**Hand-over note: protein skimmer for reef aquariums**

I visited a chain of aquarium shops in North America. They want a protein skimmer that stands in the sump under a saltwater tank. It has to strip dissolved waste from tanks of up to 400 L, day and night. Their customers complain of units that don't fit the cabinet, hiss, or need a wet arm to adjust.

**Volume and cost:** 1,500 a year. Factory cost is to stay under US$70, packing excluded.

**Where it goes**
- It stands in 150 to 200 mm of seawater at up to 28 °C. Nothing wetted may rust or give off copper.
- Floor space is 230 x 160 mm, without the cord.
- Clear height is 550 mm above the sump's floor, and the waste cup must come off under that.
- It plugs into a 120 V, 60 Hz grounded outlet. The electrical parts must meet UL 1018.

**What the owner does**
- Empties the cup weekly. It must hold 0.4 L and come off without tools, with under 30 N of hand force.
- Sets the foam wetter or drier with a dry hand, at under 0.5 N m.
- Every few months slides the sump forward, takes the skimmer out and gets to the pump without tools. People will lift it by the top while it is still full of water.

**Other targets**
- Dry mass no more than 2.2 kg.
- Power no more than 12 W.
- No more than 40 dB(A) at 1 m with the cabinet shut.

**Our shop:** a general plastics works, with lathes, presses for rubber and thermoplastics, saws, routers, lasers, blow moulding, thermoforming, welding, milling and a cementing room. Our suppliers cover electrical units, fasteners, seals, castings, hose, stock sections, springs and printed parts.

## Design

Heights are from the sump's floor. The outlet side is +x, measured from the column's axis.

## Design decisions

**1. What the sump and the cabinet ask**

Everything touched weekly must stand above 200 mm, and the cup must leave below 550 mm. Four load cases follow:
- The column is lifted brim-full. A head of 331 mm is 3.3 kPa, which presses on the base through the 119 mm opening with 37 N. Pump and base add about 0.8 kg, or 8 N: 45 N through the foot joint.
- The waste in a full cup weighs 0.56 L x 1.025 x 9.81 = 6 N.
- Somebody leans on the level knob with 20 N. Straight down, this acts 93 - 66 = 27 mm outside the feet and tips with 0.54 N m; whether the skimmer's weight in water holds it has still to be worked out.
- The valve is turned with 0.5 N m.

**2. A bought pump, standing inside the column**

At 1,500 a year the cost aim can't carry tooling and approval for a motor. I buy a potted 10 W needle-wheel pump complete with cord and plug. Its flow without air is an estimated 1,000 L/h, or 2.5 tank volumes an hour.

The pump is 103 mm long and 58 mm wide over its cover. Beside the same column it would need 125 + 58 = 183 mm across, against 160 mm allowed. In line with the outlet it would need 125 + 58 + 52.5 = 235.5 mm, against 230 mm. Inside the column it takes no floor.

The pump's intake jaws reach 58.0 mm from the axis, so they set the body: 125 mm outside, 119 mm inside, 1.5 mm clear. A 120 mm body with the same wall would hit them.

**3. Air drawn down 154 mm without an air pump**

The intake lies 46 mm up, so air must reach 154 mm under water. The jet needs √(2 x 9.81 x 0.154) = 1.74 m/s. Through a 10 mm throat (78.5 mm²) that is about 490 L/h, half the pump's estimated flow. A 14 mm throat would need about 960 L/h and leave no margin.

The venturi is a 32 mm PVC barrel that swivels on an O-ring on the pump's intake. It passes the body through a bare hole with 0.2 mm a side. The 20 mm² gap leaks an estimated 70 L/h back into the sump, which is harmless.

Air enters through a closed PVC shell with two stems, hung beside the neck with its mouth 284 mm up. The shell is there to damp the hiss.

**4. Calming the jet**

The pump's outlet is 24 mm off the axis. A silicone sleeve leads it into a 76 mm diffuser on the axis. A plate with 31 holes of 4 mm gives 390 mm², five times the throat. Water sinks through the 21.5 mm gap round the diffuser.

**5. One blown bottle**

The column narrows from 125 to 60 mm to gather the foam. Tube, formed cone and neck tube would need two more cemented seams on each unit, 3,000 a year. The cost aim favours a single acrylic body from a split mould. Blowing sets only the outside, and not closely enough for a fitted ring, so the ends, guide seat and ports are machined.

The wall is 3 mm: 0.33 L x 1.19 = 0.39 kg. A 6 mm wall would add about 0.4 kg to an estimated 1.9 kg and break the mass limit.

**6. A level valve worked from above the water**

A bought valve on the outlet would sit 50 mm up, under 100 to 150 mm of water. Instead, a 25 mm PVC standpipe turns in a tee, and its lower end is cut to a 45-degree wedge. Half a turn takes the 20 mm port from clear to covered. The marked scale runs from two thirds open to under a tenth.

An O-ring, squeezed (1.5 - 1.2)/1.5 = 20%, holds the setting. The knob sits 331 mm up, and its inner edge is 3.5 mm outside the lid's rim, so fingers reach it from above.

**7. A cup that pulls straight off**

A thread or bayonet would mean twisting a full cup. The riser slides into a collar instead, through a soft, PTFE-coated 58 x 2.5 mm O-ring squeezed (2.5 - 2.25)/2.5 = 10%. Once the latches asked for below are open, it is free after 13 mm. A ring under the lid turns the foam down into the cup.

**8. A foot that opens without tools**

The body's flange has four keyholes over nylon thumbscrews. The owner pulls the venturi out 22 mm, slackens the screws, turns the body 8 degrees and lifts. The joint is under water and needs no gasket.

The base is 6 mm PVC. Two straps hold the pump's feet. The far one has round holes and keeps the pump in line with the venturi's port; the near one has slots and slides back. The cord leaves through a slot in the base, 3 mm below the flange.

## Making 1,500 a year

- **Sheet acrylic, routed:** lid, cup floor, diffuser floor, bubble plate, guide, silencer arm and knob all come from 5 mm sheet, which serves the cost aim. The flange is 4 mm.
- **Sheet PVC, routed:** base and straps. The base is then milled and the straps are tumbled.
- **Acrylic tube, sawn and faced:** cup wall, riser, lid ring, diffuser wall. The riser gets a shoulder and the diffuser wall a ledge.
- **PVC, turned:** collar, venturi, stems, silencer shell and cap.
- **PVC pipe:** the standpipe is mitred, turned and drilled for its index dot.
- **PVC, moulded:** outlet stub and tee, with draft. The tee's upper socket and waist are then bored.
- **Silicone, moulded:** outlet sleeve and cord grommet.
- **Bought:** pump, hose, O-rings, feet, drain plug, nylon thumbscrews, titanium screws.
- Machined and blown acrylic is annealed before cementing.

## Putting it together

1. Press the feet into the base. Set the pump on it and slide the grommet, slit to go round the cord, into the slot.
2. Fit retainer and clamp, and tighten their screws to 0.5 N m.
3. Push on the sleeve, then the cemented diffuser.
4. Cement the body into the flange, on a jig that pins two keyholes and the venturi's port.
5. Put the outlet stub through from inside and cement on the tee. Use the standpipe to line up tee and guide while they set.
6. Add knob, collar, arm, silencer, hose and neck O-ring.
7. Lower the column and start the thumbscrews. Push in the venturi, tighten the screws, then push the hose onto its stem.
8. Fit the cemented cup, then the lid.

## Check against the brief

The model that follows doesn't have the latches named below, and they hold up its release.

| Target | Verdict |
|---|---|
| Tank of 400 L | To be tested |
| 230 x 160 mm | Met: 205.5 x 156 mm, over arm, knob and base |
| 550 mm, cup off beneath | Met: 483 mm, 496 mm as the cup comes free |
| Cup 0.4 L | Met: 0.51 L to the lid ring's edge, 0.56 L to the riser's rim |
| Cup off under 30 N | To be tested wet and dry: a full cup with its lid weighs about 9 N. A bare ring should let go at 14 N wet but 27 N dry, and 27 + 9 = 36 N would miss by 6 N. The neck ring's PTFE coating should about halve the dry grip, which gives 27/2 + 9 = 23 N; the ring alone must stay below 30 - 9 = 21 N dry, to be tested after repeated washing |
| Dry-hand setting | Met: knob 131 mm above the highest water |
| Under 0.5 N m | To be tested: estimated 0.3 N m wet |
| Pump reached without tools | Met; taking it off the base needs a screwdriver |
| Lifted by the top, full of water | Missed at the cup and lid, which come off in the hand; to be tested at the collar, with 2 x 45 = 90 N in the foot joint for a jerk. Plastic latches worked by hand must tie lid to cup and cup to collar, each tested at 100 N to outlast a jerk, twice the full skimmer's weight (19 N dry, 25 N for 2.5 L of water, 6 N of waste); they add cost and a step to the weekly emptying. Their shape, their fixing to acrylic and PVC and the force that opens them have still to be worked out |
| 2.2 kg | To be weighed: estimated 1.9 kg, plus whatever the latches weigh |
| 12 W, 120 V, 60 Hz | Met: rated 10 W |
| UL 1018 | To be confirmed for the bought pump |
| Seawater | Met by material for the plastics, rubber and titanium; to be confirmed for the pump's magnet and shaft, and for its running day and night at 28 °C |
| 40 dB(A) | To be tested |
| US$70 | Not costed; served by the bought pump, blown body and common sheet |

**Trade-offs, with what they leave open**
- The M6 threads in the base are only one diameter long. At 0.5 N m they carry 0.5/(0.2 x 0.006) = 420 N; they should strip at about 1,700 N, still to be tested.
- The base is 167 x 156 mm, so that the feet stand 62 mm from the axis at the nearest. On a base 16 mm shorter and narrower they would stand at 54 mm, and with a full cup in 200 mm of water the skimmer should tip at just under the 10 degrees to which household appliances are commonly tilted. At 62/54 of that it should stand to about 11 degrees, for some 40 g more, to be tried on a slope.
- The neck ring's 10% squeeze is a lower limit, and scatter will take some rings below it. That isn't settled: the tolerances of cord, groove and spigot must be added up and the loosest fit tested for leaks. If it weeps, the groove must be shallower and the dry grip measured again. Even a wet ring may lift the whole skimmer, so the other hand holds the collar.
- The diffuser is a push fit. A drop may shake it off, and it is pushed on again.
- Annealing adds an oven step.

design.py (build123d, millimetres) builds the pieces and their assembly, and ends with product, the parts list, where each made piece names the folder of its shop programs.

FILE: design.py
"""In-sump needle-wheel protein skimmer."""
from math import asin, cos, degrees, radians, sin, tan

from build123d import *


PLATE, WALL, GROOVE = 5, 3, 2  # sheet, clear tube, depth of a tube's groove
CEMENT = 0.2  # play on a diameter between two machined faces, for solvent cement
TUBE_PLAY, BLOWN_PLAY = 0.6, 0.8  # round raw tube and the blown body, for gap-filling acrylic cement
EDGE_R, BREAK, DRAFT = 1, 0.5, 0.6

# Base and bayonet flange
FOOT_D, FOOT_H, FOOT_PITCH, FOOT_HOLE, FOOT_STEM = 10, 5, (132, 124), 5, 4  # push-in feet, wide apart against tipping
BASE_T, BASE_SIZE, BASE_CORNERS = 6, (167, 156), (147, 135)
FLANGE_T, FLANGE_SIZE, FLANGE_CORNERS, FLANGE_SEAT = 4, (148, 137), (127, 116), 1
THREAD, SHANK_SLOT = 6, 6.6  # M6
KEY_R, KEY_ANGLE, KEY_D, TWIST = 72.5, 43, 16.5, 8
THUMB_D, THUMB_H, THUMB_SHOULDER, THUMB_L = 15.5, 13, 10, 12
DECK = FOOT_H + BASE_T
KEYHOLES = [KEY_ANGLE, 180 - KEY_ANGLE, 180 + KEY_ANGLE, -KEY_ANGLE]

# The pump's cord dives through the deck behind the pump, and leaves along a slot under the flange
CORD_D, CORD_BEND = 7.8, 30  # 18/3 SJTW, and the radius of its bend
CORD_AT, CORD_HEADING, CORD_DIVE, BOOT_AT, BOOT_L = (38, 31.5), 110, 40, 8, 10
CORD_SLOT, GROMMET_X, GROMMET_GRIP, CORD_GRIP = 11, (-9, 38), 0.6, 0.3

# Body
BODY_D, NECK_D, BODY_H = 125, 60, 331
SHOULDER_H, SHOULDER_R, SLOPE, NECK_R = 192, 15, 25, 185
BODY_Z = DECK + FLANGE_T - FLANGE_SEAT

# Collar and cup
COLLAR_D, COLLAR_H, COLLAR_LEAD = 82, 21, 1.5
NECK_SEAT, LEDGE = 6, 2
RISER_D, RISER_H = 60, 115
SPIGOT_D, SPIGOT_LEAD, SOCKET_D = 58.5, (1.5, 2), 58.9  # the riser is turned true up to a shoulder for the cup's floor
NECK_RING, NECK_GLAND, NECK_RING_H = (58, 2.5), (63, 3.3), 15  # soft O-ring 58 x 2.5, squeezed 10% so that the cup lifts off by hand
FLOOR_D, FLOOR_Z, DRAIN_D, DRAIN_X = 132, DECK + 378, 8, 50
CUP_D, CUP_H = 125, 88
LID_D, LID_PLAY, BAFFLE_D, BAFFLE_H = 135, 1, 100, 25
VENTS, VENT_R, VENT_W, VENT_ARC, VENT_ANGLE = 4, 55, 4, 10, 53
COLLAR_Z = BODY_Z + BODY_H - NECK_SEAT
RISER_Z = COLLAR_Z + NECK_SEAT + LEDGE
SPIGOT_L = FLOOR_Z + PLATE - RISER_Z
CUP_Z = FLOOR_Z + PLATE - GROOVE
LID_Z = CUP_Z + CUP_H - GROOVE

# Pump (heights from the deck) and its clamps
AXIS_H, PUMP_W, PUMP_H, BELLY_H, OUTLET_H = 35, 48, 85, 9, 66
MOTOR_X, CAP_X, REAR_X, VOLUTE_X, COVER_X, FACE_X, JAW_X = -16, 39, 47, -34, -40, -44, -56
COVER_D, VOLUTE_D, INTAKE_D, OUTLET_D, OUTLET_BORE, OUTLET_X = 58, 47, 24, 24, 19, -24
PUMP_R, SEAM, LABEL_X, LABEL_H, LABEL_SIZE, RAIL_H = 19, 0.7, 13, 45, (46, 44), 17
FINS, FIN_PITCH, COVER_RIBS, JAW_GAP, LUG_SIZE = 9, 5, 60, 21, (8, 15)
CHAMBER_D, WHEEL_D, MAGNET_D, WELL_X, NEEDLE_L, NEEDLE_RINGS = 40, 34, 16, 24, 12, [(7, 8), (11, 12), (15, 16)]
PLUG_AT, PLUG_TURN, PLUG_SIZE = (37, 127, 0), -35, (25, 30, 24)
CLAMP_X, CLAMP_W, CLAMP_T, CLAMP_R, CLAMP_Y = 8, 45, 6, 8, (18, 48)
SLIT_PITCH, SLIT_W, SLIT_Y = 27, 3, 27
TOE_T, TOE_Y, HEEL_Y, RELIEF = 2, 26, 42, 0.5  # a strap stands on its heel and on the pump's feet, and is free between
SCREW_L, SCREW_PITCH, SCREW_Y, SLOT_W, SLOT_L = 12, 14, 36, 8, 17
RETAINER_PITCH, RETAINER_HOLE = 30, 6.2  # the far strap can't slide, and sets the pump in line with the venturi's port
AXIS_Z = DECK + AXIS_H

# Diffuser
DIFFUSER_D, DIFFUSER_WALL, DIFFUSER_H, BUBBLE_Z = 76, 3, 62, DECK + 114
BUBBLE_HOLE, BUBBLE_RINGS, BUBBLE_ANGLE = 4, [(0, 1), (10, 6), (19.5, 12), (29, 12)], 53
SLEEVE_RIBS, SLEEVE_RIB_PITCH = 3, 2.5
SLEEVE_BORE, SLEEVE_FLANGE, SLEEVE_DOWN, SLEEVE_UP, SLEEVE_GRIP = 15, 3, 10, 14, 0.8
DIFFUSER_Z = DECK + PUMP_H + SLEEVE_FLANGE
DIFFUSER_WALL_Z = DIFFUSER_Z + PLATE - GROOVE
BUBBLE_SEAT, BUBBLE_LEDGE = 72, BUBBLE_Z - DIFFUSER_WALL_Z  # the wall is bored down to a ledge for the plate

# Venturi and air line
VENTURI_D, BARREL_L, PORT_PLAY = 32, 41, 0.4  # the port is close and bare, under water: what seeps through goes back to the sump
BARREL_BORE, SOCKET_L, INTAKE_PLAY = 21, 11, 0.6  # the barrel swivels on its O-ring to find the port
INTAKE_RING, INTAKE_GLAND, INTAKE_RING_AT = (23, 2), (27.2, 2.7), 4.5  # O-ring 23 x 2 and its groove
MOUTH_D, MOUTH_L, MOUTH_ANGLE = 28, 4, 35
NOZZLE_SEAT, THROAT_D, TIP_D, NOZZLE_L = (26, 5), 10, 13.5, 25
STEM_D, STEM_L, STEM_AT = 7, 15, 10.5
STEM_BORE, STEM_SEAT, BARB_D, BARB_L = 4, 4, 7.8, 4  # barb for 6 mm hose
HOSE_D, HOSE_BORE = 9, 6
SILENCER_X, SILENCER_D, SILENCER_H, SILENCER_WALL, SILENCER_Z = -72.5, 26, 53, 2, DECK + 290
HEAD_D = 27  # the silencer hangs on the arm by its head
CAP_D, CAP_H, CAP_FLOOR, STEM_PITCH = 31, 15, 6, 11
ARM_W = 36
BARREL_X = FACE_X - BARREL_L
CAP_Z, HEAD_Z = SILENCER_Z - CAP_FLOOR, COLLAR_Z - SILENCER_Z

# Outlet: 25 x 2.8 pipe (DIN 8062) in a moulded tee, whose upper socket and waist are bored as the valve's body
PIPE_X, PIPE_D, PIPE_WALL, PIPE_TOP = 93, 25, 2.8, DECK + 322
TEE_Z, TEE_D, TEE_L, TEE_BRANCH, TEE_LEAD = DECK + 39, 32, 64, 25, (1.4, 2)
TEE_SOCKET, TEE_DEPTH, TEE_BORE = 25.2, 18.5, 22.7
STUB_X, STUB_L, STUB_FLANGE, STUB_MOUTH = PIPE_X - TEE_BRANCH, 14, 40, 26
STUB_SPIGOT, STUB_BORE = 11, 20  # 25 mm cement spigot
JOURNAL_D, GATE_D, WEDGE = 24.7, 22.4, 45  # turned to run in the tee
WEDGE_TURN = -70  # the dot's way along the scale closes the port from two thirds to under a tenth
PIPE_RING, PIPE_GLAND, PIPE_RING_H = (22, 1.5), (22.8, 2), 9  # O-ring 22 x 1.5 and its groove
DOT_D, DOT_Z, DOT_ANGLE, MARK_DEPTH, MARK_R = 1.5, DECK + 202, 217, 0.4, 0.5
GUIDE_D, GUIDE_Z, EAR_R, EAR_ANGLE, EAR_HOLE = 132, DECK + 192, 18, 38, 26.2  # the hole passes the standpipe's O-ring
GUIDE_SEAT = 124  # the body is turned true down to a ledge for the guide
SCALE_R, SCALE = 19, [(138, 150, 1.5), (153, 170, 2.5), (173, 192, 3.5), (195, 222, 4.5)]  # from, to, width
KNOB_D, LOBES, LOBE_R, VALLEY_R, KNOB_ANGLE = 44, 6, 8, 6, 11
WAIST = TEE_L / 2 - TEE_DEPTH
SEAT_Z = TEE_Z + WAIST
GATE_L, JOURNAL_L = WAIST + STUB_BORE / 2, TEE_DEPTH + BREAK

ON_FLOOR = (Align.CENTER, Align.CENTER, Align.MIN)


def polar(r, angle):
    return r * cos(radians(angle)), r * sin(radians(angle))


def drafted(d, length):
    return d - 2 * length * tan(radians(DRAFT))


def top_face(part):
    return part.faces().filter_by(Plane.XY).sort_by(Axis.Z)[-1]


def bowed(size, corners):
    """A rectangle whose four sides bow outward."""
    x, y = corners[0] / 2, corners[1] / 2
    with BuildSketch() as plate:
        with BuildLine():
            for s in (1, -1):
                ThreePointArc((s * x, -s * y), (s * size[0] / 2, 0), (s * x, s * y))
                ThreePointArc((s * x, s * y), (0, s * size[1] / 2), (-s * x, s * y))
        make_face()
        fillet(plate.vertices(), 2)
    return plate.sketch


def turned(*half_section):
    """A round piece about z, from the (diameter, z) corners of its section."""
    with BuildPart() as piece:
        with BuildSketch(Plane.XZ):
            Polygon(*[(d / 2, z) for d, z in half_section], align=None)
        revolve(axis=Axis.Z)
    return piece.part


def tube(d, wall, length):
    with BuildPart() as piece:
        Cylinder(d / 2, length, align=ON_FLOOR)
        Hole(d / 2 - wall)
    return piece.part


def tube_groove(d, wall, play):
    with BuildSketch() as ring:
        Circle((d + play) / 2)
        Circle((d - play) / 2 - wall, mode=Mode.SUBTRACT)
    return ring.sketch


PORTS = [(-1, AXIS_Z - BODY_Z, VENTURI_D + PORT_PLAY), (1, TEE_Z - BODY_Z, TEE_D + CEMENT)]  # side, height, diameter
THUMB_AT = [polar(KEY_R, a + TWIST) for a in KEYHOLES]
SCREW_AT = [(CLAMP_X + i * pitch / 2, j * SCREW_Y) for j, pitch in ((-1, SCREW_PITCH), (1, RETAINER_PITCH)) for i in (-1, 1)]
FOOT_AT = [(i * FOOT_PITCH[0] / 2, j * FOOT_PITCH[1] / 2) for j in (-1, 1) for i in (-1, 1)]
CORD_OUT = Vector(polar(1, CORD_HEADING))
CORD_DOWN = CORD_OUT * cos(radians(CORD_DIVE)) - (0, 0, sin(radians(CORD_DIVE)))


def cord_slot(width, end):
    """The plan of the cord's slot, along x from its round inner end."""
    with BuildSketch() as slot:
        with Locations((GROMMET_X[0] + CORD_SLOT / 2, 0)):
            Circle(width / 2)
            Rectangle(end - GROMMET_X[0] - CORD_SLOT / 2, width, align=(Align.MIN, Align.CENTER))
    return slot.sketch


def make_base():
    with BuildPart() as base:
        with BuildSketch():
            add(bowed(BASE_SIZE, BASE_CORNERS))
            with Locations(Location(CORD_AT, CORD_HEADING)):
                add(cord_slot(CORD_SLOT, BODY_D / 2), mode=Mode.SUBTRACT)
        extrude(amount=BASE_T)
        with Locations(*THUMB_AT, *SCREW_AT):
            Hole(THREAD / 2)
        with Locations(*FOOT_AT):
            Cylinder(FOOT_HOLE / 2, FOOT_STEM + BREAK, align=ON_FLOOR, mode=Mode.SUBTRACT)
    return base.part


def cord_way():
    """The cord's room in the grommet: down through the deck at z = 0, and round to the level."""
    with BuildPart() as way:
        with BuildLine(Plane.XZ) as path:
            dive = Line(polar(BOOT_AT, 180 - CORD_DIVE), (0, 0))
            bend = JernArc((0, 0), dive % 1, CORD_BEND, CORD_DIVE)
            PolarLine(bend @ 1, GROMMET_X[1], 0)
        with BuildSketch(Plane(path.wire() @ 0, z_dir=path.wire() % 0)):
            Circle((CORD_D - CORD_GRIP) / 2)
        sweep()
    return way.part


def make_grommet():  # one side is slit with a knife, to go round the cord
    with BuildPart() as grommet:
        extrude(cord_slot(CORD_SLOT + GROMMET_GRIP, GROMMET_X[1]), -BASE_T)
        add(cord_way(), mode=Mode.SUBTRACT)
    return grommet.part


def make_flange():
    with BuildPart() as flange:
        with BuildSketch():
            add(bowed(FLANGE_SIZE, FLANGE_CORNERS))
            Circle(BODY_D / 2 - WALL, mode=Mode.SUBTRACT)
            for angle in KEYHOLES:
                SlotArc(CenterArc((0, 0), KEY_R, angle, TWIST, mode=Mode.PRIVATE), SHANK_SLOT, mode=Mode.SUBTRACT)
                with Locations(polar(KEY_R, angle)):
                    Circle(KEY_D / 2, mode=Mode.SUBTRACT)
        extrude(amount=FLANGE_T)
        with BuildSketch(Plane.XY.offset(FLANGE_T)):
            Circle((BODY_D + BLOWN_PLAY) / 2)
        extrude(amount=-FLANGE_SEAT, mode=Mode.SUBTRACT)
    return flange.part


def bottle(inset=0, below=0, above=0):
    """The solid inside the body's skin: barrel, shoulder, cone and a long sweep into the neck."""
    barrel, neck = BODY_D / 2 - inset, NECK_D / 2 - inset
    cone = ((BODY_D - NECK_D) / 2 - (SHOULDER_R + NECK_R) * (1 - cos(radians(SLOPE)))) / sin(radians(SLOPE))
    with BuildPart() as solid:
        with BuildSketch(Plane.XZ):
            with BuildLine():
                shoulder = JernArc((barrel, SHOULDER_H), (0, 1), SHOULDER_R - inset, SLOPE)
                flank = PolarLine(shoulder @ 1, cone, 90 + SLOPE)
                sweep_in = JernArc(flank @ 1, flank % 1, NECK_R + inset, -SLOPE)
                Polyline(sweep_in @ 1, (neck, BODY_H + above), (0, BODY_H + above), (0, -below), (barrel, -below), shoulder @ 0)
            make_face()
        revolve(axis=Axis.Z)
    return solid.part


def make_body():
    with BuildPart() as body:
        add(bottle())
        add(bottle(WALL), mode=Mode.SUBTRACT)
        with BuildSketch(Plane.XY.offset(GUIDE_Z - BODY_Z)):
            Circle(GUIDE_D / 2)
            Circle(GUIDE_SEAT / 2, mode=Mode.SUBTRACT)
        extrude(amount=SHOULDER_R, mode=Mode.SUBTRACT)
        for side, z, d in PORTS:
            with BuildSketch(Plane.YZ):
                with Locations((0, z)):
                    Circle(d / 2)
            extrude(amount=side * BODY_D, mode=Mode.SUBTRACT)
    return body.part


def make_guide():
    root = Vector(polar(GUIDE_D / 2, EAR_ANGLE))
    reach = root - Vector(PIPE_X, 0)
    tip = Vector(PIPE_X, 0) + reach.normalized().rotate(Axis.Z, degrees(asin(EAR_R / reach.length)) - 90) * EAR_R
    with BuildPart() as guide:
        with BuildSketch() as plan:
            with BuildLine():
                RadiusArc((PIPE_X + EAR_R, 0), tip, -EAR_R)
                Line(tip, root)
                CenterArc((0, 0), GUIDE_D / 2, EAR_ANGLE, 180 - EAR_ANGLE)
                mirror(about=Plane.XZ)
            make_face()
            fillet([v for v in plan.vertices() if abs(v.X - root.X) < 0.01], 6)
        extrude(amount=PLATE)
        fillet(top_face(guide).edges(), EDGE_R)
        Hole((GUIDE_SEAT + CEMENT) / 2)
        with Locations((PIPE_X, 0)):
            Hole(EAR_HOLE / 2)
        with BuildSketch(Plane((PIPE_X, 0, PLATE))) as marks:
            for start, end, width in SCALE:
                with BuildLine():
                    inner, outer = (CenterArc((0, 0), r, start, end - start) for r in (SCALE_R, SCALE_R + width))
                    Line(inner @ 0, outer @ 0)
                    Line(inner @ 1, outer @ 1)
                make_face()
            fillet(marks.vertices(), MARK_R)
        extrude(amount=-MARK_DEPTH, mode=Mode.SUBTRACT)
    return guide.part


def make_arm():
    with BuildPart() as arm:
        with BuildSketch() as plan:
            SlotCenterPoint((SILENCER_X / 2, 0), (SILENCER_X, 0), ARM_W)
            Circle((NECK_D + CEMENT) / 2, mode=Mode.SUBTRACT)
            fillet(plan.vertices().group_by(Axis.X)[-1], 1.5)
        extrude(amount=PLATE)
        fillet(top_face(arm).edges(), EDGE_R)
        with Locations((SILENCER_X, 0)):
            Hole((SILENCER_D + CEMENT) / 2)
    return arm.part


def make_collar():
    gland_d, gland_w = NECK_GLAND
    with BuildPart() as collar:
        add(tube(COLLAR_D, (COLLAR_D - NECK_D) / 2 + WALL, COLLAR_H))
        Cylinder((NECK_D + BLOWN_PLAY) / 2, NECK_SEAT, align=ON_FLOOR, mode=Mode.SUBTRACT)
        with Locations((0, 0, NECK_SEAT + LEDGE)):
            Cylinder(SOCKET_D / 2, COLLAR_H, align=ON_FLOOR, mode=Mode.SUBTRACT)
        chamfer(top_face(collar).outer_wire().edges(), BREAK)
        chamfer(top_face(collar).inner_wires().edges(), COLLAR_LEAD)
        with Locations((0, 0, NECK_RING_H)):
            Cylinder(gland_d / 2, gland_w, mode=Mode.SUBTRACT)
    return collar.part


def make_riser():
    bore = RISER_D - 2 * WALL
    return turned((bore, 0), (SPIGOT_D - SPIGOT_LEAD[0], 0), (SPIGOT_D, SPIGOT_LEAD[1]), (SPIGOT_D, SPIGOT_L), (RISER_D, SPIGOT_L), (RISER_D, RISER_H), (bore, RISER_H))


def make_cup_floor():
    with BuildPart() as floor:
        Cylinder(FLOOR_D / 2, PLATE, align=ON_FLOOR)
        fillet(top_face(floor).edges(), EDGE_R)
        Hole((SPIGOT_D + CEMENT) / 2)
        with Locations((DRAIN_X, 0)):
            Hole(DRAIN_D / 2)
        with BuildSketch(Plane.XY.offset(PLATE)):
            add(tube_groove(CUP_D, WALL, TUBE_PLAY))
        extrude(amount=-GROOVE, mode=Mode.SUBTRACT)
    return floor.part


def make_cup_wall():
    return tube(CUP_D, WALL, CUP_H)


def make_lid():
    with BuildPart() as lid:
        Cylinder(LID_D / 2, PLATE, align=ON_FLOOR)
        fillet(top_face(lid).edges(), EDGE_R)
        with BuildSketch():
            add(tube_groove(CUP_D, WALL, LID_PLAY))
            add(tube_groove(BAFFLE_D, WALL, TUBE_PLAY))
        extrude(amount=GROOVE, mode=Mode.SUBTRACT)
        with BuildSketch():
            for k in range(VENTS):
                SlotArc(CenterArc((0, 0), VENT_R, VENT_ANGLE - VENT_ARC / 2 + k * 360 / VENTS, VENT_ARC, mode=Mode.PRIVATE), VENT_W)
        extrude(amount=PLATE, mode=Mode.SUBTRACT)
    return lid.part


def make_lid_ring():
    return tube(BAFFLE_D, WALL, BAFFLE_H)


def strap(pitch, screw_hole):
    """A plate whose tongues enter the pump's feet, with two holes for its screws."""
    near, far = CLAMP_Y
    with BuildPart() as plate:
        with BuildSketch() as plan:
            with Locations((0, (near + far) / 2)):
                Rectangle(CLAMP_W, far - near)
            fillet(plan.vertices().group_by(Axis.Y)[-1], CLAMP_R)
            for side in (-1, 1):
                SlotCenterPoint((side * SLIT_PITCH / 2, near), (side * SLIT_PITCH / 2, SLIT_Y), SLIT_W, mode=Mode.SUBTRACT)
            with Locations((0, SCREW_Y)), GridLocations(pitch, 0, 2, 1):
                add(screw_hole, mode=Mode.SUBTRACT)
        extrude(amount=CLAMP_T)
        Box(CLAMP_W, 2 * TOE_Y, TOE_T, align=ON_FLOOR, mode=Mode.SUBTRACT)  # rebate that bears on the pump's feet
        Box(CLAMP_W, 2 * HEEL_Y, RELIEF, align=ON_FLOOR, mode=Mode.SUBTRACT)
    return plate.part


def make_clamp():
    return strap(SCREW_PITCH, SlotOverall(SLOT_L, SLOT_W, rotation=90))


def make_retainer():
    return strap(RETAINER_PITCH, Circle(RETAINER_HOLE / 2))


def make_sleeve():
    d, top = OUTLET_BORE + SLEEVE_GRIP, SLEEVE_FLANGE + SLEEVE_UP
    with BuildPart() as sleeve:
        add(turned((SLEEVE_BORE, -SLEEVE_DOWN), (OUTLET_BORE - 1, -SLEEVE_DOWN), (d, 2 - SLEEVE_DOWN), (d, 0), (OUTLET_D, 0),
                   (OUTLET_D, SLEEVE_FLANGE), (d, SLEEVE_FLANGE), (d, top - 2), (OUTLET_BORE - 1, top), (SLEEVE_BORE, top)))
        with Locations(*[(0, 0, z + SLEEVE_RIB_PITCH * k) for z in (3 - SLEEVE_DOWN, SLEEVE_FLANGE + PLATE + 1) for k in range(SLEEVE_RIBS)]):
            Torus(d / 2 - 0.4, 0.9)  # ribs that grip in the pump and hold the diffuser down
    return sleeve.part


def make_diffuser_floor():
    with BuildPart() as floor:
        Cylinder(DIFFUSER_D / 2, PLATE - GROOVE, align=ON_FLOOR)
        Cylinder((DIFFUSER_D - TUBE_PLAY) / 2 - DIFFUSER_WALL, PLATE, align=ON_FLOOR)
        with Locations((OUTLET_X, 0)):
            Hole(OUTLET_BORE / 2)
    return floor.part


def make_diffuser_wall():
    with BuildPart() as wall:
        add(tube(DIFFUSER_D, DIFFUSER_WALL, DIFFUSER_H))
        with Locations((0, 0, BUBBLE_LEDGE)):
            Cylinder(BUBBLE_SEAT / 2, DIFFUSER_H, align=ON_FLOOR, mode=Mode.SUBTRACT)
    return wall.part


def make_bubble_plate():
    with BuildPart() as plate:
        Cylinder((BUBBLE_SEAT - CEMENT) / 2, PLATE, align=ON_FLOOR)
        for radius, count in BUBBLE_RINGS:
            with PolarLocations(radius, count, BUBBLE_ANGLE):
                Hole(BUBBLE_HOLE / 2)
    return plate.part


def stem_seat():
    """A stem's drilled seat, from z = 0 upward, and the air hole beyond it."""
    d = STEM_D + CEMENT
    point = STEM_SEAT + (d - STEM_BORE) / 2 / tan(radians(59))
    return turned((0, 0), (d, 0), (d, STEM_SEAT), (STEM_BORE, point), (STEM_BORE, 2 * STEM_SEAT), (0, 2 * STEM_SEAT))

def make_barrel():
    seat_d, seat_l = NOZZLE_SEAT
    with BuildPart() as barrel:
        Cylinder(VENTURI_D / 2, BARREL_L, align=ON_FLOOR)
        with Locations((0, 0, BARREL_L)):
            CounterBoreHole(BARREL_BORE / 2, (INTAKE_D + INTAKE_PLAY) / 2, SOCKET_L)
        chamfer(top_face(barrel).edges() + barrel.edges().group_by(Axis.Z)[0].sort_by(SortBy.LENGTH)[-1:], BREAK)
        Cylinder((seat_d + CEMENT) / 2, seat_l + BREAK, align=ON_FLOOR, mode=Mode.SUBTRACT)
        with Locations((0, 0, BARREL_L - INTAKE_RING_AT)):
            Cylinder(INTAKE_GLAND[0] / 2, INTAKE_GLAND[1], mode=Mode.SUBTRACT)
        with Locations(Plane((-VENTURI_D / 2, 0, STEM_AT), z_dir=(1, 0, 0))):
            add(stem_seat(), mode=Mode.SUBTRACT)
    return barrel.part


MOUTH_CONE = (MOUTH_D - THROAT_D) / 2 / tan(radians(MOUTH_ANGLE))
NOZZLE_OUTSIDE = [(TIP_D, NOZZLE_L - MOUTH_L), (TIP_D, MOUTH_CONE - MOUTH_L + 1), (BARREL_BORE - 1, NOZZLE_SEAT[1]), (NOZZLE_SEAT[0], NOZZLE_SEAT[1]),
                  (NOZZLE_SEAT[0], 0), (VENTURI_D, 0)]
STEM_OUTSIDE = [(STEM_D - 0.4, STEM_L), (BARB_D, STEM_L - BARB_L), (STEM_D, STEM_L - BARB_L - 1)]
TEE_BORED = [(TEE_SOCKET + TEE_LEAD[0], TEE_L / 2), (TEE_SOCKET, TEE_L / 2 - TEE_LEAD[1]), (TEE_SOCKET, WAIST), (TEE_BORE, WAIST), (TEE_BORE, -WAIST)]


def make_nozzle():
    return turned(*NOZZLE_OUTSIDE, (VENTURI_D, -MOUTH_L), (MOUTH_D, -MOUTH_L), (THROAT_D, MOUTH_CONE - MOUTH_L), (THROAT_D, NOZZLE_L - MOUTH_L))


def make_stem():
    return turned(*STEM_OUTSIDE, (STEM_D, 0), (STEM_BORE, 0), (STEM_BORE, STEM_L))


def make_silencer():
    with BuildPart() as shell:
        Cylinder(SILENCER_D / 2, HEAD_Z, align=ON_FLOOR)
        with Locations((0, 0, HEAD_Z)):
            Cylinder(HEAD_D / 2, SILENCER_H - HEAD_Z, align=ON_FLOOR)
        chamfer(top_face(shell).edges(), BREAK)
        Cylinder(SILENCER_D / 2 - SILENCER_WALL, SILENCER_H - SILENCER_WALL, align=ON_FLOOR, mode=Mode.SUBTRACT)
    return shell.part


def make_silencer_cap():
    with BuildPart() as cap:
        Cylinder(CAP_D / 2, CAP_H, align=ON_FLOOR)
        with Locations((0, 0, CAP_FLOOR)):
            Cylinder((SILENCER_D + CEMENT) / 2, CAP_H, align=ON_FLOOR, mode=Mode.SUBTRACT)
        chamfer(top_face(cap).inner_wires().edges(), BREAK)
        with GridLocations(STEM_PITCH, 0, 2, 1):
            add(stem_seat(), mode=Mode.SUBTRACT)
    return cap.part


def make_stub():
    """z = 0 is the shoulder that the tee meets; the flange is a saddle, cemented to the inside of the body."""
    with BuildPart() as stub:
        with BuildSketch(Plane.XY.offset(-STUB_L)):
            Circle(STUB_FLANGE / 2)
        extrude(amount=STUB_L, taper=DRAFT)
        with Locations((0, 0, -STUB_X)):
            Cylinder(BODY_D / 2 - WALL - CEMENT, BODY_D, rotation=(0, 90, 0), mode=Mode.INTERSECT)
        add(turned((0, -STUB_L), (TEE_D, -STUB_L), (drafted(TEE_D, STUB_L), 0), (PIPE_D, 0), (drafted(PIPE_D, STUB_SPIGOT), STUB_SPIGOT), (0, STUB_SPIGOT)))
        add(turned((0, -STUB_L), (STUB_MOUTH, -STUB_L), (drafted(STUB_MOUTH, STUB_L - WALL), -WALL), (drafted(STUB_BORE, -STUB_SPIGOT), 0),
                   (STUB_BORE, STUB_SPIGOT), (0, STUB_SPIGOT)), mode=Mode.SUBTRACT)
    return stub.part


def tee_outside(past=0):
    with BuildPart() as tee:
        Cylinder(TEE_D / 2, TEE_L + 2 * past)
        with BuildSketch(Plane.YZ):
            Circle(TEE_D / 2 - 0.1)
        extrude(amount=-TEE_BRANCH - past)
    return tee.part


def tee_cores():
    """The moulded hollows: the open lower socket, and the branch's socket with the valve's port."""
    root = drafted(TEE_SOCKET, TEE_BRANCH - WAIST)
    lower = turned((0, -TEE_L / 2), (TEE_SOCKET, -TEE_L / 2), (drafted(TEE_SOCKET, TEE_DEPTH), -WAIST), (0, -WAIST))
    branch = turned((0, -TEE_BRANCH), (TEE_SOCKET, -TEE_BRANCH), (root, -WAIST), (STUB_BORE, -WAIST), (drafted(STUB_BORE, WAIST), 0), (0, 0))
    return lower, branch.rotate(Axis.Y, 90)


def make_tee():
    with BuildPart() as tee:
        add(tee_outside())
        add(turned((0, TEE_L / 2), *TEE_BORED, (0, -WAIST)), mode=Mode.SUBTRACT)
        for core in tee_cores():
            add(core, mode=Mode.SUBTRACT)
    return tee.part


def make_standpipe():
    """z = 0 is the shoulder that rests in the tee; the wedge opens toward -x."""
    gland_d, gland_w = PIPE_GLAND
    with BuildPart() as pipe:
        Cylinder(JOURNAL_D / 2, JOURNAL_L, align=ON_FLOOR)
        with Locations((0, 0, JOURNAL_L)):
            Cylinder(PIPE_D / 2, PIPE_TOP - SEAT_Z - JOURNAL_L, align=ON_FLOOR)
        with BuildSketch(Plane.XY.offset(PIPE_RING_H)):
            Circle(PIPE_D / 2)
            Circle(gland_d / 2, mode=Mode.SUBTRACT)
        extrude(amount=gland_w / 2, both=True, mode=Mode.SUBTRACT)
        with Locations((0, 0, -GATE_L)):
            Cylinder(GATE_D / 2, GATE_L, align=ON_FLOOR)
        Hole(PIPE_D / 2 - PIPE_WALL)
        split(bisect_by=Plane((0, 0, TEE_Z - SEAT_Z), z_dir=(tan(radians(WEDGE)), 0, 1)))
        way = Vector(polar(1, DOT_ANGLE - WEDGE_TURN))
        with Locations(Plane(way * PIPE_D / 2 + (0, 0, DOT_Z - SEAT_Z), z_dir=way)):
            Hole(DOT_D / 2, MARK_DEPTH)
    return pipe.part


def make_knob():
    with BuildPart() as knob:
        with BuildSketch() as plan:
            Circle(KNOB_D / 2 - LOBE_R)
            with PolarLocations(KNOB_D / 2 - LOBE_R, LOBES):
                Circle(LOBE_R)
            fillet([v for v in plan.vertices() if Vector(v).length < KNOB_D / 2 - 3], VALLEY_R)
        extrude(amount=PLATE)
        fillet(top_face(knob).edges(), EDGE_R)
        Cylinder((PIPE_D + TUBE_PLAY) / 2, GROOVE, align=ON_FLOOR, mode=Mode.SUBTRACT)
    return knob.part


# Bought parts


def along_x(d, start, end, mode=Mode.ADD):
    """A cylinder on the pump's axis."""
    with Locations(((start + end) / 2, 0, AXIS_H)):
        Cylinder(d / 2, end - start, rotation=(0, 90, 0), mode=mode)


def make_pump():
    side = PUMP_W / 2
    with BuildSketch(Plane.YZ) as section:
        with Locations((0, (PUMP_H + BELLY_H) / 2)):
            Rectangle(PUMP_W, PUMP_H - BELLY_H)
        fillet(section.vertices().group_by(Axis.Y)[-1], PUMP_R)
        fillet(section.vertices().group_by(Axis.Y)[0], 4)
    with BuildPart() as pump:
        extrude(Pos(MOTOR_X) * section.sketch, REAR_X - MOTOR_X)
        fillet(pump.faces().sort_by(Axis.X)[-1].edges(), 2)
        with BuildSketch(Plane.YZ.offset(CAP_X), Plane.YZ.offset(MOTOR_X + 1)):  # seams of the rear cap and of the volute's plate
            add(section.sketch_local)
            offset(section.sketch_local, -SEAM, mode=Mode.SUBTRACT)
        extrude(amount=SEAM, mode=Mode.SUBTRACT)
        for s in (-1, 1):
            with BuildSketch(Plane.XZ.offset(s * side)):  # label recess
                with Locations((LABEL_X, LABEL_H)):
                    Rectangle(*LABEL_SIZE)
            extrude(amount=-s * 1.5, taper=60, mode=Mode.SUBTRACT)
            with Locations((LABEL_X, s * side, RAIL_H)):  # groove under the label
                Box(2 * (CAP_X - LABEL_X) + SEAM, 2, 1.2, mode=Mode.SUBTRACT)
            with Locations((LABEL_X, s * side, PUMP_H)), GridLocations(FIN_PITCH, 0, FINS, 1):  # cooling grooves
                Box(FIN_PITCH / 2, 20, 32, mode=Mode.SUBTRACT)
            with BuildSketch(Plane.XZ.offset(s * (side - 2))):  # finger lug of the volute
                with Locations((MOTOR_X + 2, LABEL_H - 2)):
                    Ellipse(*LUG_SIZE)
                    Ellipse(LUG_SIZE[0] - 2, LUG_SIZE[1] - 2, mode=Mode.SUBTRACT)
                split(bisect_by=Plane.YZ.offset(MOTOR_X + 2))
            extrude(amount=s * 3.5)
        with BuildSketch(Plane.YZ.offset(MOTOR_X + 2)):  # floor of the grooves
            offset(section.sketch_local, -2)
        extrude(amount=CAP_X - MOTOR_X - 2)
        foot = (CLAMP_W - SLIT_PITCH) / 2
        with Locations((CLAMP_X, 0)), GridLocations(CLAMP_W - foot + 1, 0, 2, 1):  # two tunnel feet
            Box(foot + 3, 2 * TOE_Y, BELLY_H + 2, align=ON_FLOOR)
            with Locations((0, 0, TOE_T)):
                Box(foot - 0.5, 2 * TOE_Y, BELLY_H - TOE_T, align=ON_FLOOR, mode=Mode.SUBTRACT)
        with Locations(Plane(Vector(CORD_AT) - CORD_DOWN * BOOT_AT, z_dir=-CORD_DOWN)):  # the cord is potted into a boot
            Cone(CORD_D / 2 + 0.6, CORD_D / 2 + 1, BOOT_L, align=ON_FLOOR)
        along_x(VOLUTE_D, VOLUTE_X, MOTOR_X)
        with Locations((OUTLET_X, 0, AXIS_H)):
            Cylinder(OUTLET_D / 2 - 1.5, PUMP_H - AXIS_H, align=ON_FLOOR)
        with Locations((OUTLET_X, 0, OUTLET_H)):  # outlet socket
            Cylinder(OUTLET_D / 2, PUMP_H - OUTLET_H, align=ON_FLOOR)
        with BuildSketch(Plane.YZ.offset(COVER_X)):  # ribbed front cover
            with Locations((0, AXIS_H)):
                Circle(COVER_D / 2)
                with PolarLocations(COVER_D / 2, COVER_RIBS):
                    Rectangle(1.2, 1.2, mode=Mode.SUBTRACT)
        extrude(amount=VOLUTE_X - COVER_X - 1)
        with Locations(Location((COVER_X, 0, AXIS_H), (0, -90, 0))):
            Cone(COVER_D / 2 - 2, VENTURI_D / 2 + 4, COVER_X - FACE_X, align=ON_FLOOR)
        along_x(COVER_D - 4, VOLUTE_X - 1, VOLUTE_X)
        with BuildSketch(Plane.YZ.offset(COVER_X + 1)):  # windows of the cover's bayonet
            with Locations((0, AXIS_H)), PolarLocations(COVER_D / 2 - 4, 2, 40):
                Rectangle(2.5, 8)
        extrude(amount=-4, mode=Mode.SUBTRACT)
        with Locations(Plane.YZ.offset(MOTOR_X)), Locations((0, BELLY_H + 6)), GridLocations(PUMP_W - 10, 0, 2, 1):
            Cylinder(2.5, 10, mode=Mode.SUBTRACT)
        with BuildSketch(Plane.YZ.offset(FACE_X)):  # jaws over and under the intake
            with Locations((0, AXIS_H)):
                add(tube_groove(VENTURI_D + 5, 2, 0))
                Rectangle(COVER_D, JAW_GAP, mode=Mode.SUBTRACT)
        extrude(amount=JAW_X - FACE_X)
        with Locations((FACE_X, -VENTURI_D / 2 - 3, AXIS_H)):  # index notch of the cover
            Box(2, 3, 1.5, mode=Mode.SUBTRACT)
        along_x(INTAKE_D, FACE_X - SOCKET_L + 3, FACE_X)  # intake spigot and its lead-in
        with Locations(Location((FACE_X - SOCKET_L + 3, 0, AXIS_H), (0, -90, 0))):
            Cone(INTAKE_D / 2, INTAKE_D / 2 - 0.8, 2, align=ON_FLOOR)
        along_x(OUTLET_BORE, JAW_X, COVER_X + 2, Mode.SUBTRACT)  # water way and rotor well
        along_x(CHAMBER_D, COVER_X + 2, MOTOR_X - 2, Mode.SUBTRACT)
        along_x(MAGNET_D + 0.2, MOTOR_X - 2, WELL_X, Mode.SUBTRACT)
        with Locations((OUTLET_X, 0, PUMP_H)):
            Hole(OUTLET_BORE / 2, PUMP_H - AXIS_H - 14)
    return pump.part


def make_rotor():
    with BuildPart() as rotor:
        along_x(MAGNET_D, MOTOR_X - 3, WELL_X - 0.2)
        along_x(WHEEL_D, MOTOR_X - 4.5, MOTOR_X - 2.2)
        with BuildSketch(Plane.YZ.offset(MOTOR_X - 4.5)):
            with Locations((0, AXIS_H)):
                for radius, count in NEEDLE_RINGS:
                    with PolarLocations(radius, count):
                        Circle(1)
        extrude(amount=-NEEDLE_L)
    return rotor.part


def make_plug():  # NEMA 5-15P
    with BuildPart() as plug:
        Box(*PLUG_SIZE, align=ON_FLOOR)
        fillet(plug.edges().filter_by(Axis.Y), 5)
        with Locations((0, 23, 17)), GridLocations(12.7, 0, 2, 1):
            Box(1.5, 16, 6.3)
        with Locations((0, 25, 17 - 11.9)):
            Cylinder(2.4, 20, rotation=(90, 0, 0))
    return plug.part


HOSE_LOW = Vector(BARREL_X + STEM_AT, 0, AXIS_Z + VENTURI_D / 2)
HOSE_HIGH = Vector(SILENCER_X - STEM_PITCH / 2, 0, CAP_Z)


def make_hose():
    cuff = Vector(0, 0, STEM_L - STEM_SEAT + 2)
    with BuildPart() as hose:
        with BuildLine():
            Spline(HOSE_LOW + cuff, HOSE_HIGH - cuff, tangents=((0, 0, 1), (0, 0, 1)))
        with BuildSketch(Plane(HOSE_LOW + cuff)):
            Circle(HOSE_D / 2)
            Circle(HOSE_BORE / 2, mode=Mode.SUBTRACT)
        sweep()
        with Locations(HOSE_LOW, HOSE_HIGH - cuff):  # ends stretched over the stems
            add(tube(HOSE_D + 1.2, (HOSE_D + 1.4 - STEM_D) / 2, cuff.Z))
    return hose.part


def make_thumbscrew():
    with BuildPart() as screw:
        add(turned((0, -THUMB_L), (THREAD, -THUMB_L), (THREAD, 0), (THUMB_SHOULDER, 0), (THUMB_SHOULDER, 4), (THUMB_D, 7),
                   (THUMB_D, THUMB_H), (11, THUMB_H), (10, THUMB_H - 1.5), (0, THUMB_H - 4)))
        with PolarLocations(THUMB_D / 2, 30):
            Box(0.6, 0.6, 2 * THUMB_H, rotation=(0, 0, 45), mode=Mode.SUBTRACT)
    return screw.part


def make_screw():  # ISO 7045 M6 x 12
    with BuildPart() as screw:
        add(turned((0, -SCREW_L), (THREAD, -SCREW_L), (THREAD, 0), (12, 0), (12, 2.2), (10.5, 3.8), (7.3, 4.6), (0, 4.6)))
        with Locations((0, 0, 4.6)):
            for turn in (0, 90):
                Box(6.8, 1.3, 6, rotation=(0, 0, turn), mode=Mode.SUBTRACT)
    return screw.part


def barbs(hole, length):
    """The section of a rubber stem with two barbs, squeezed 15% in its hole."""
    root, crest = hole - 0.2, round(hole / 0.85, 1)
    return [(root, 0), (crest, 0.2 * length), (root, 0.5 * length), (crest, 0.7 * length), (root, length), (0, length)]


def make_drain_plug():
    return turned((0, -4), (13, -4), (13, 0), *barbs(DRAIN_D, PLATE - 1))


def make_foot():
    return turned((0, -FOOT_H), (FOOT_D - 2, -FOOT_H), (FOOT_D, 0), *barbs(FOOT_HOLE, FOOT_STEM))


def make_o_ring(bore, cord):
    return Torus((bore + cord) / 2, cord / 2)


if __name__ == "__main__":
    foot, thumbscrew, screw, stem = make_foot(), make_thumbscrew(), make_screw(), make_stem()
    assembly = Compound(children=[
        Location((0, 0, FOOT_H)) * make_base(),  # Base-1
        *[Location((x, y, FOOT_H)) * foot for x, y in FOOT_AT],  # Foot
        Location((0, 0, DECK)) * make_pump(),  # Pump-1
        Location((0, 0, DECK)) * make_rotor(),  # Needle wheel-1
        Location(PLUG_AT, PLUG_TURN) * make_plug(),  # Mains plug-1
        Location((*CORD_AT, DECK), CORD_HEADING) * make_grommet(),  # Cord grommet-1
        Location((CLAMP_X, 0, DECK), 180) * make_clamp(),  # Pump clamp-1
        Location((CLAMP_X, 0, DECK)) * make_retainer(),  # Pump retainer-1
        *[Location((x, y, DECK + CLAMP_T)) * screw for x, y in SCREW_AT],  # Clamp screw
        Location((OUTLET_X, 0, DECK + PUMP_H)) * make_sleeve(),  # Outlet sleeve-1
        Location((0, 0, DIFFUSER_Z)) * make_diffuser_floor(),  # Diffuser floor-1
        Location((0, 0, DIFFUSER_WALL_Z)) * make_diffuser_wall(),  # Diffuser wall-1
        Location((0, 0, BUBBLE_Z)) * make_bubble_plate(),  # Bubble plate-1
        Location((0, 0, DECK)) * make_flange(),  # Flange-1
        *[Location((x, y, DECK + FLANGE_T)) * thumbscrew for x, y in THUMB_AT],  # Thumbscrew
        Location((0, 0, BODY_Z)) * make_body(),  # Body-1
        Location((0, 0, GUIDE_Z)) * make_guide(),  # Guide-1
        Location((0, 0, COLLAR_Z - PLATE)) * make_arm(),  # Silencer arm-1
        Location((0, 0, COLLAR_Z)) * make_collar(),  # Collar-1
        Location((0, 0, COLLAR_Z + NECK_RING_H)) * make_o_ring(*NECK_RING),  # Neck O-ring-1
        Location((STUB_X, 0, TEE_Z), (0, 90, 0)) * make_stub(),  # Outlet stub-1
        Location((PIPE_X, 0, TEE_Z)) * make_tee(),  # Tee-1
        Location((PIPE_X, 0, SEAT_Z), WEDGE_TURN) * make_standpipe(),  # Standpipe-1
        Location((PIPE_X, 0, SEAT_Z + PIPE_RING_H)) * make_o_ring(*PIPE_RING),  # Standpipe O-ring-1
        Location((PIPE_X, 0, PIPE_TOP - GROOVE), KNOB_ANGLE) * make_knob(),  # Knob-1
        Location((BARREL_X, 0, AXIS_Z), (0, 90, 0)) * make_barrel(),  # Venturi barrel-1
        Location((BARREL_X, 0, AXIS_Z), (0, 90, 0)) * make_nozzle(),  # Venturi nozzle-1
        Location((FACE_X - INTAKE_RING_AT, 0, AXIS_Z), (0, 90, 0)) * make_o_ring(*INTAKE_RING),  # Venturi O-ring-1
        Location(HOSE_LOW - (0, 0, STEM_SEAT)) * stem,  # Air stem-1
        *[Location((SILENCER_X + s * STEM_PITCH / 2, 0, CAP_Z + STEM_SEAT), (180, 0, 0)) * stem for s in (-1, 1)],  # Air stem
        Location((SILENCER_X, 0, SILENCER_Z)) * make_silencer(),  # Silencer-1
        Location((SILENCER_X, 0, CAP_Z)) * make_silencer_cap(),  # Silencer cap-1
        Location() * make_hose(),  # Air hose-1
        Location((0, 0, RISER_Z)) * make_riser(),  # Riser-1
        Location((0, 0, FLOOR_Z)) * make_cup_floor(),  # Cup floor-1
        Location((DRAIN_X, 0, FLOOR_Z)) * make_drain_plug(),  # Drain plug-1
        Location((0, 0, CUP_Z)) * make_cup_wall(),  # Cup wall-1
        Location((0, 0, LID_Z)) * make_lid(),  # Lid-1
        Location((0, 0, LID_Z + GROOVE - BAFFLE_H)) * make_lid_ring(),  # Lid ring-1
    ])

    def made(name, material, finish):
        return {name: {"folder": name.lower().replace(" ", "_"), "material": material, "finish": finish}}

    def each(name, count):
        return [f"{name}-{k + 1}" for k in range(count)]

    YELLOW, WHITE, PALE, GREY = "#fcf62c plastic", "white plastic", "#dcdcda plastic", "#bdb9b2 plastic"
    PUMP = "submersible needle-wheel pump 120 V 60 Hz 10 W, potted, thermally protected, with cord and plug"
    TWIST_END, VENTURI_OUT, COLUMN_OFF = TWIST + degrees((KEY_D - THREAD) / 2 / KEY_R), 22, 170
    UP, DOWN, LEFT, RIGHT = [0, 0, 1], [0, 0, -1], [-1, 0, 0], [1, 0, 0]
    dive, lying = Vector(*CORD_AT, DECK), Vector(*CORD_AT, DECK - CORD_BEND * (1 - cos(radians(CORD_DIVE))))
    to_plug = Vector(polar(1, 90 + PLUG_TURN))

    cord = [(dive - CORD_DOWN * BOOT_AT, CORD_DOWN), (dive, CORD_DOWN), (lying + CORD_OUT * CORD_BEND * sin(radians(CORD_DIVE)), CORD_OUT),
            (lying + CORD_OUT * (GROMMET_X[1] + CORD_D), CORD_OUT), (Vector(PLUG_AT) - to_plug * PLUG_SIZE[1] / 2 + (0, 0, PLUG_SIZE[2] / 2), to_plug)]

    product = {
        "name": "Aquarium protein skimmer",
        "yearly": 1500,
        "pieces": {
            **made("Base", "PVC", WHITE), **made("Flange", "acrylic", YELLOW), **made("Pump clamp", "PVC", PALE),
            **made("Pump retainer", "PVC", PALE), **made("Cord grommet", "silicone", "#d8d8d4 rubber"),
            **made("Body", "acrylic", "clear"), **made("Guide", "acrylic", WHITE), **made("Collar", "PVC", "#b4b5b2 plastic"),
            **made("Riser", "acrylic", "clear"), **made("Cup floor", "acrylic", YELLOW), **made("Cup wall", "acrylic", "clear"),
            **made("Lid", "acrylic", YELLOW), **made("Lid ring", "acrylic", "clear"),
            **made("Outlet sleeve", "silicone", "#d8d8d4 rubber"), **made("Diffuser floor", "acrylic", YELLOW),
            **made("Diffuser wall", "acrylic", "clear"), **made("Bubble plate", "acrylic", WHITE),
            **made("Venturi barrel", "PVC", WHITE), **made("Venturi nozzle", "PVC", WHITE), **made("Air stem", "PVC", WHITE),
            **made("Silencer arm", "acrylic", WHITE), **made("Silencer", "PVC", PALE), **made("Silencer cap", "PVC", PALE),
            **made("Outlet stub", "PVC", GREY), **made("Tee", "PVC", GREY), **made("Standpipe", "PVC", GREY), **made("Knob", "acrylic", YELLOW),
            "Pump": {"bought": PUMP, "material": "ABS V0", "finish": PALE, "grams": 480},
            "Needle wheel": {"bought": PUMP, "material": "acetal (POM)", "finish": WHITE, "grams": 40},
            "Mains plug": {"bought": PUMP, "material": "PVC", "finish": PALE, "grams": 30},
            "Air hose": {"bought": "silicone hose 6 x 9", "material": "silicone", "finish": "#ececea rubber", "flexible": True, "tube": HOSE_D},
            "Drain plug": {"bought": "flanged silicone plug 8", "material": "silicone", "finish": "#ececea rubber"},
            "Thumbscrew": {"bought": "knurled nylon thumbscrew M6x12", "material": "PA6", "finish": WHITE,
                           "threads": [{"male": True, "d": THREAD, "pitch": 1, "from": [0, 0, 0], "to": [0, 0, -THUMB_L]}]},
            "Clamp screw": {"bought": "ISO7045 M6x12 titanium", "material": "titanium grade 2", "finish": "titanium"},
            "Neck O-ring": {"bought": "ORING 58x2.5, 50 Shore A, PTFE-coated", "material": "silicone", "finish": "#d8d8d4 rubber"},
            "Venturi O-ring": {"bought": "ORING 23x2", "material": "silicone", "finish": "#d8d8d4 rubber"},
            "Standpipe O-ring": {"bought": "ORING 22x1.5", "material": "silicone", "finish": "#d8d8d4 rubber"},
            "Foot": {"bought": "push-in rubber foot 10 x 5 for a 5 mm hole", "material": "rubber EPDM", "finish": "#d8d8d4 rubber"},
        },
        "bodies": {
            "base": [],  # the mains plug hangs free on its cord, and is counted with the base
            "rotor": ["Needle wheel-1"],
            "column": ["Flange-1", "Body-1", "Guide-1", "Silencer arm-1", "Collar-1", "Neck O-ring-1", "Outlet stub-1", "Tee-1",
                       "Silencer-1", "Silencer cap-1", "Air stem-2", "Air stem-3", "Air hose-1"],
            "venturi": ["Venturi barrel-1", "Venturi nozzle-1", "Venturi O-ring-1", "Air stem-1"],
            "valve": ["Standpipe-1", "Standpipe O-ring-1", "Knob-1"],
            "cup": ["Riser-1", "Cup floor-1", "Cup wall-1", "Drain plug-1"],
            "lid": ["Lid-1", "Lid ring-1"],
            **{name: [name] for name in each("Thumbscrew", 4)},
        },
        "joins": [  # glue is solvent cement; at rims, and between PVC and acrylic, two-part acrylic cement
            *[[f"{a}-1", f"{b}-1", "glue"] for a, b in [
                ("Body", "Flange"), ("Guide", "Body"), ("Collar", "Body"), ("Silencer arm", "Collar"), ("Silencer arm", "Body"),
                ("Outlet stub", "Body"), ("Tee", "Outlet stub"), ("Knob", "Standpipe"), ("Silencer", "Silencer arm"), ("Silencer cap", "Silencer"),
                ("Venturi nozzle", "Venturi barrel"), ("Air stem", "Venturi barrel"), ("Diffuser wall", "Diffuser floor"),
                ("Bubble plate", "Diffuser wall"), ("Cup floor", "Riser"), ("Cup wall", "Cup floor"), ("Lid ring", "Lid")]],
            ["Air stem-2", "Silencer cap-1", "glue"], ["Air stem-3", "Silencer cap-1", "glue"],
            *[[name, "Base-1", "press"] for name in each("Foot", 4)],
            ["Cord grommet-1", "Base-1", "press"],
            ["Outlet sleeve-1", "Pump-1", "press"], ["Diffuser floor-1", "Outlet sleeve-1", "press"], ["Drain plug-1", "Cup floor-1", "press"],
            ["Air hose-1", "Air stem-2", "press"],  # stretched over the barb, as its lower end is on the venturi's stem
        ],
        "joints": [
            {"name": "pump", "type": "hinge", "on": "base", "moves": "rotor", "at": [0, 0, AXIS_Z], "axis": RIGHT},
            {"name": "level", "type": "hinge", "on": "column", "moves": "valve", "at": [PIPE_X, 0, TEE_Z], "axis": DOWN,
             "holds_by": ["Standpipe O-ring-1", "Tee-1"], "lifts_off": True},  # turns all round, open at -70, shut at 110; its O-ring holds it down with its weight
            {"name": "lid", "type": "slide", "on": "cup", "moves": "lid", "at": [0, 0, LID_Z], "axis": UP, "range": [0, 40], "loose": True},  # it also turns in its groove
            {"name": "cup", "type": "turn-slide", "on": "column", "moves": "cup", "at": [0, 0, RISER_Z], "axis": UP, "range": {"slide": [0, 30], "turn": [-180, 180]},
             "comes_out": True, "holds_by": ["Neck O-ring-1", "Riser-1"]},  # turns all round, with no stop
            {"name": "venturi", "type": "slide", "on": "column", "moves": "venturi", "at": [BARREL_X, 0, AXIS_Z], "axis": LEFT, "range": [0, VENTURI_OUT],
             "comes_out": True, "holds_by": ["Venturi O-ring-1", "Pump-1"]},  # it sits on the pump's intake, where it can also twist, and only passes through the body
            *[{"name": f"screw {k + 1}", "type": "screw", "on": "base", "moves": f"Thumbscrew-{k + 1}", "at": [x, y, DECK], "axis": UP,
               "pitch": 1, "range": [0, 360 * (THUMB_L - FLANGE_T + 1)], "comes_out": True, "holds_by": [f"Thumbscrew-{k + 1}", "Flange-1"]}
              for k, (x, y) in enumerate(THUMB_AT)],
            {"name": "bayonet", "type": "turn-slide", "on": "base", "moves": "column", "at": [0, 0, DECK], "axis": UP,
             "range": {"turn": [0, TWIST_END], "slide": [0, COLUMN_OFF]}, "comes_out": True,
             "after": {"bayonet.turn": TWIST, "venturi": VENTURI_OUT, **{f"screw {k + 1}": 360 for k in range(4)}},
             "holds_by": "hand"},  # only while the thumbscrews are slack and it is lifted; shut, they clamp the flange
        ],
        "stops": [{"joint": "cup.slide", "at": 0, "between": ["Riser-1", "Collar-1"]},
                  {"joint": "venturi", "at": 0, "between": ["Venturi barrel-1", "Pump-1"]},
                  *[{"joint": "bayonet.turn", "at": at, "between": ["Flange-1", "Thumbscrew-1"]} for at in (0, TWIST_END)]],
        "slings": [["Air hose-1", "column", "venturi"]],  # a hose on a barb at each end, which bends as the venturi is pulled and carries no load
        "cables": [{"d": CORD_D, "finish": "#dcdcda rubber", "through": [["base", list(at), list(way)] for at, way in cord]}],
        "order": [
            {"put": ["Base-1"]},
            {"put": each("Foot", 4), "from": DOWN, "travel": 10},
            {"put": ["Pump-1", "Needle wheel-1", "Mains plug-1"], "from": UP, "travel": 30},
            {"put": ["Cord grommet-1"], "from": list(CORD_OUT), "travel": 65},
            {"put": ["Pump retainer-1"], "from": [0, 1, 0], "travel": 60},
            {"put": ["Pump clamp-1"], "from": [0, -1, 0], "travel": 60},
            {"put": each("Clamp screw", 4), "from": UP, "travel": 100},  # 0.5 N m, with the pump pushed home against the retainer
            {"put": ["Outlet sleeve-1"], "from": UP, "travel": 20},
            {"group": "diffuser", "steps": [{"put": ["Diffuser floor-1"]}, {"put": ["Diffuser wall-1"], "from": UP, "travel": 20},
                                            {"put": ["Bubble plate-1"], "from": UP, "travel": 50}]},
            {"put": ["@diffuser"], "from": UP, "travel": 25},
            {"group": "column", "steps": [
                {"put": ["Flange-1"]}, {"put": ["Body-1"], "from": UP, "travel": 20},  # cemented on a jig that pins two keyholes and the venturi's port
                {"put": ["Outlet stub-1"], "path": [[-30, 0, 0], [0, 0, -70]]}, {"put": ["Tee-1"], "from": RIGHT, "travel": 50},
                {"group": "valve", "steps": [{"put": ["Standpipe-1"]}, {"put": ["Standpipe O-ring-1"], "from": DOWN, "travel": 45}]},
                {"put": ["@valve"], "from": UP, "travel": 330},  # the standpipe lines up tee and guide while their cement sets
                {"put": ["Guide-1"], "from": UP, "travel": 160}, {"put": ["Knob-1"], "from": UP, "travel": 30},
                {"put": ["Collar-1"], "from": UP, "travel": 20}, {"put": ["Silencer arm-1"], "from": LEFT, "travel": 60},
                {"put": ["Silencer-1"], "from": UP, "travel": 70},
                {"group": "silencer cap", "steps": [{"put": ["Silencer cap-1"]}, {"put": ["Air stem-2", "Air stem-3"], "from": DOWN, "travel": 15}]},
                {"put": ["@silencer cap"], "path": [[0, 0, -15], [-50, 0, 0]]},
                {"put": ["Air hose-1"], "path": [[0, 0, -15], [-50, 0, 0]]},
                {"put": ["Neck O-ring-1"], "from": UP, "travel": 20}]},
            {"put": ["@column"], "from": UP, "travel": COLUMN_OFF},
            *[{"put": [name], "path": [[0, 0, THUMB_L + 5], [x, y, 0]]} for name, (x, y) in zip(each("Thumbscrew", 4), THUMB_AT)],  # tightened once the venturi is in
            {"group": "venturi", "steps": [{"put": ["Venturi barrel-1"]}, {"put": ["Venturi nozzle-1"], "from": LEFT, "travel": 30},
                                           {"put": ["Air stem-1"], "from": UP, "travel": 15}, {"put": ["Venturi O-ring-1"], "from": RIGHT, "travel": 15}]},
            {"put": ["@venturi"], "from": LEFT, "travel": 50},  # the hose's lower end is held aside, then pushed down on the stem
            {"group": "cup", "steps": [{"put": ["Riser-1"]}, {"put": ["Cup floor-1"], "from": DOWN, "travel": 60},
                                       {"put": ["Cup wall-1"], "from": UP, "travel": 80}, {"put": ["Drain plug-1"], "from": DOWN, "travel": 15}]},
            {"put": ["@cup"], "from": UP, "travel": 30},
            {"group": "lid", "steps": [{"put": ["Lid-1"]}, {"put": ["Lid ring-1"], "from": DOWN, "travel": 15}]},
            {"put": ["@lid"], "from": UP, "travel": 40},
        ],
        "spec": {"size": [None, None, LID_Z + PLATE], "volts": 120, "watts": 10, "ip": 68, "use": "indoor, wet, seawater",  # IP68 is the pump's; the plug stays dry
                 "loads": [{"on": "Cup floor-1", "newtons": 6, "way": DOWN}, {"joint": "level", "newton_metres": 0.5}],
                 "flows": [{"of": "seawater", "bar": 0.04, "in": [BARREL_X - 2, 0, AXIS_Z], "out": [PIPE_X, 0, TEE_Z - TEE_L / 2 + 2], "open": {"level": 0}, "bore": 9},
                           {"of": "air", "in": [SILENCER_X + STEM_PITCH / 2, 0, CAP_Z + STEM_SEAT - STEM_L + 1], "out": [*polar(VENT_R, VENT_ANGLE), LID_Z + PLATE - 1],
                            "bore": 3.5}]},
        "show": [{"move": {"pump": 1440, "level": 90}, "seconds": 2, "steady": True}, {"move": {"pump": 2160, "level": 0}, "seconds": 1, "steady": True},
                 {"move": {"cup.slide": 30, "cup.turn": 30}, "seconds": 1}, {"move": {"lid": 40}, "seconds": 1}, {"move": {"lid": 0, "cup.slide": 0, "cup.turn": 0}, "seconds": 1}],
    }
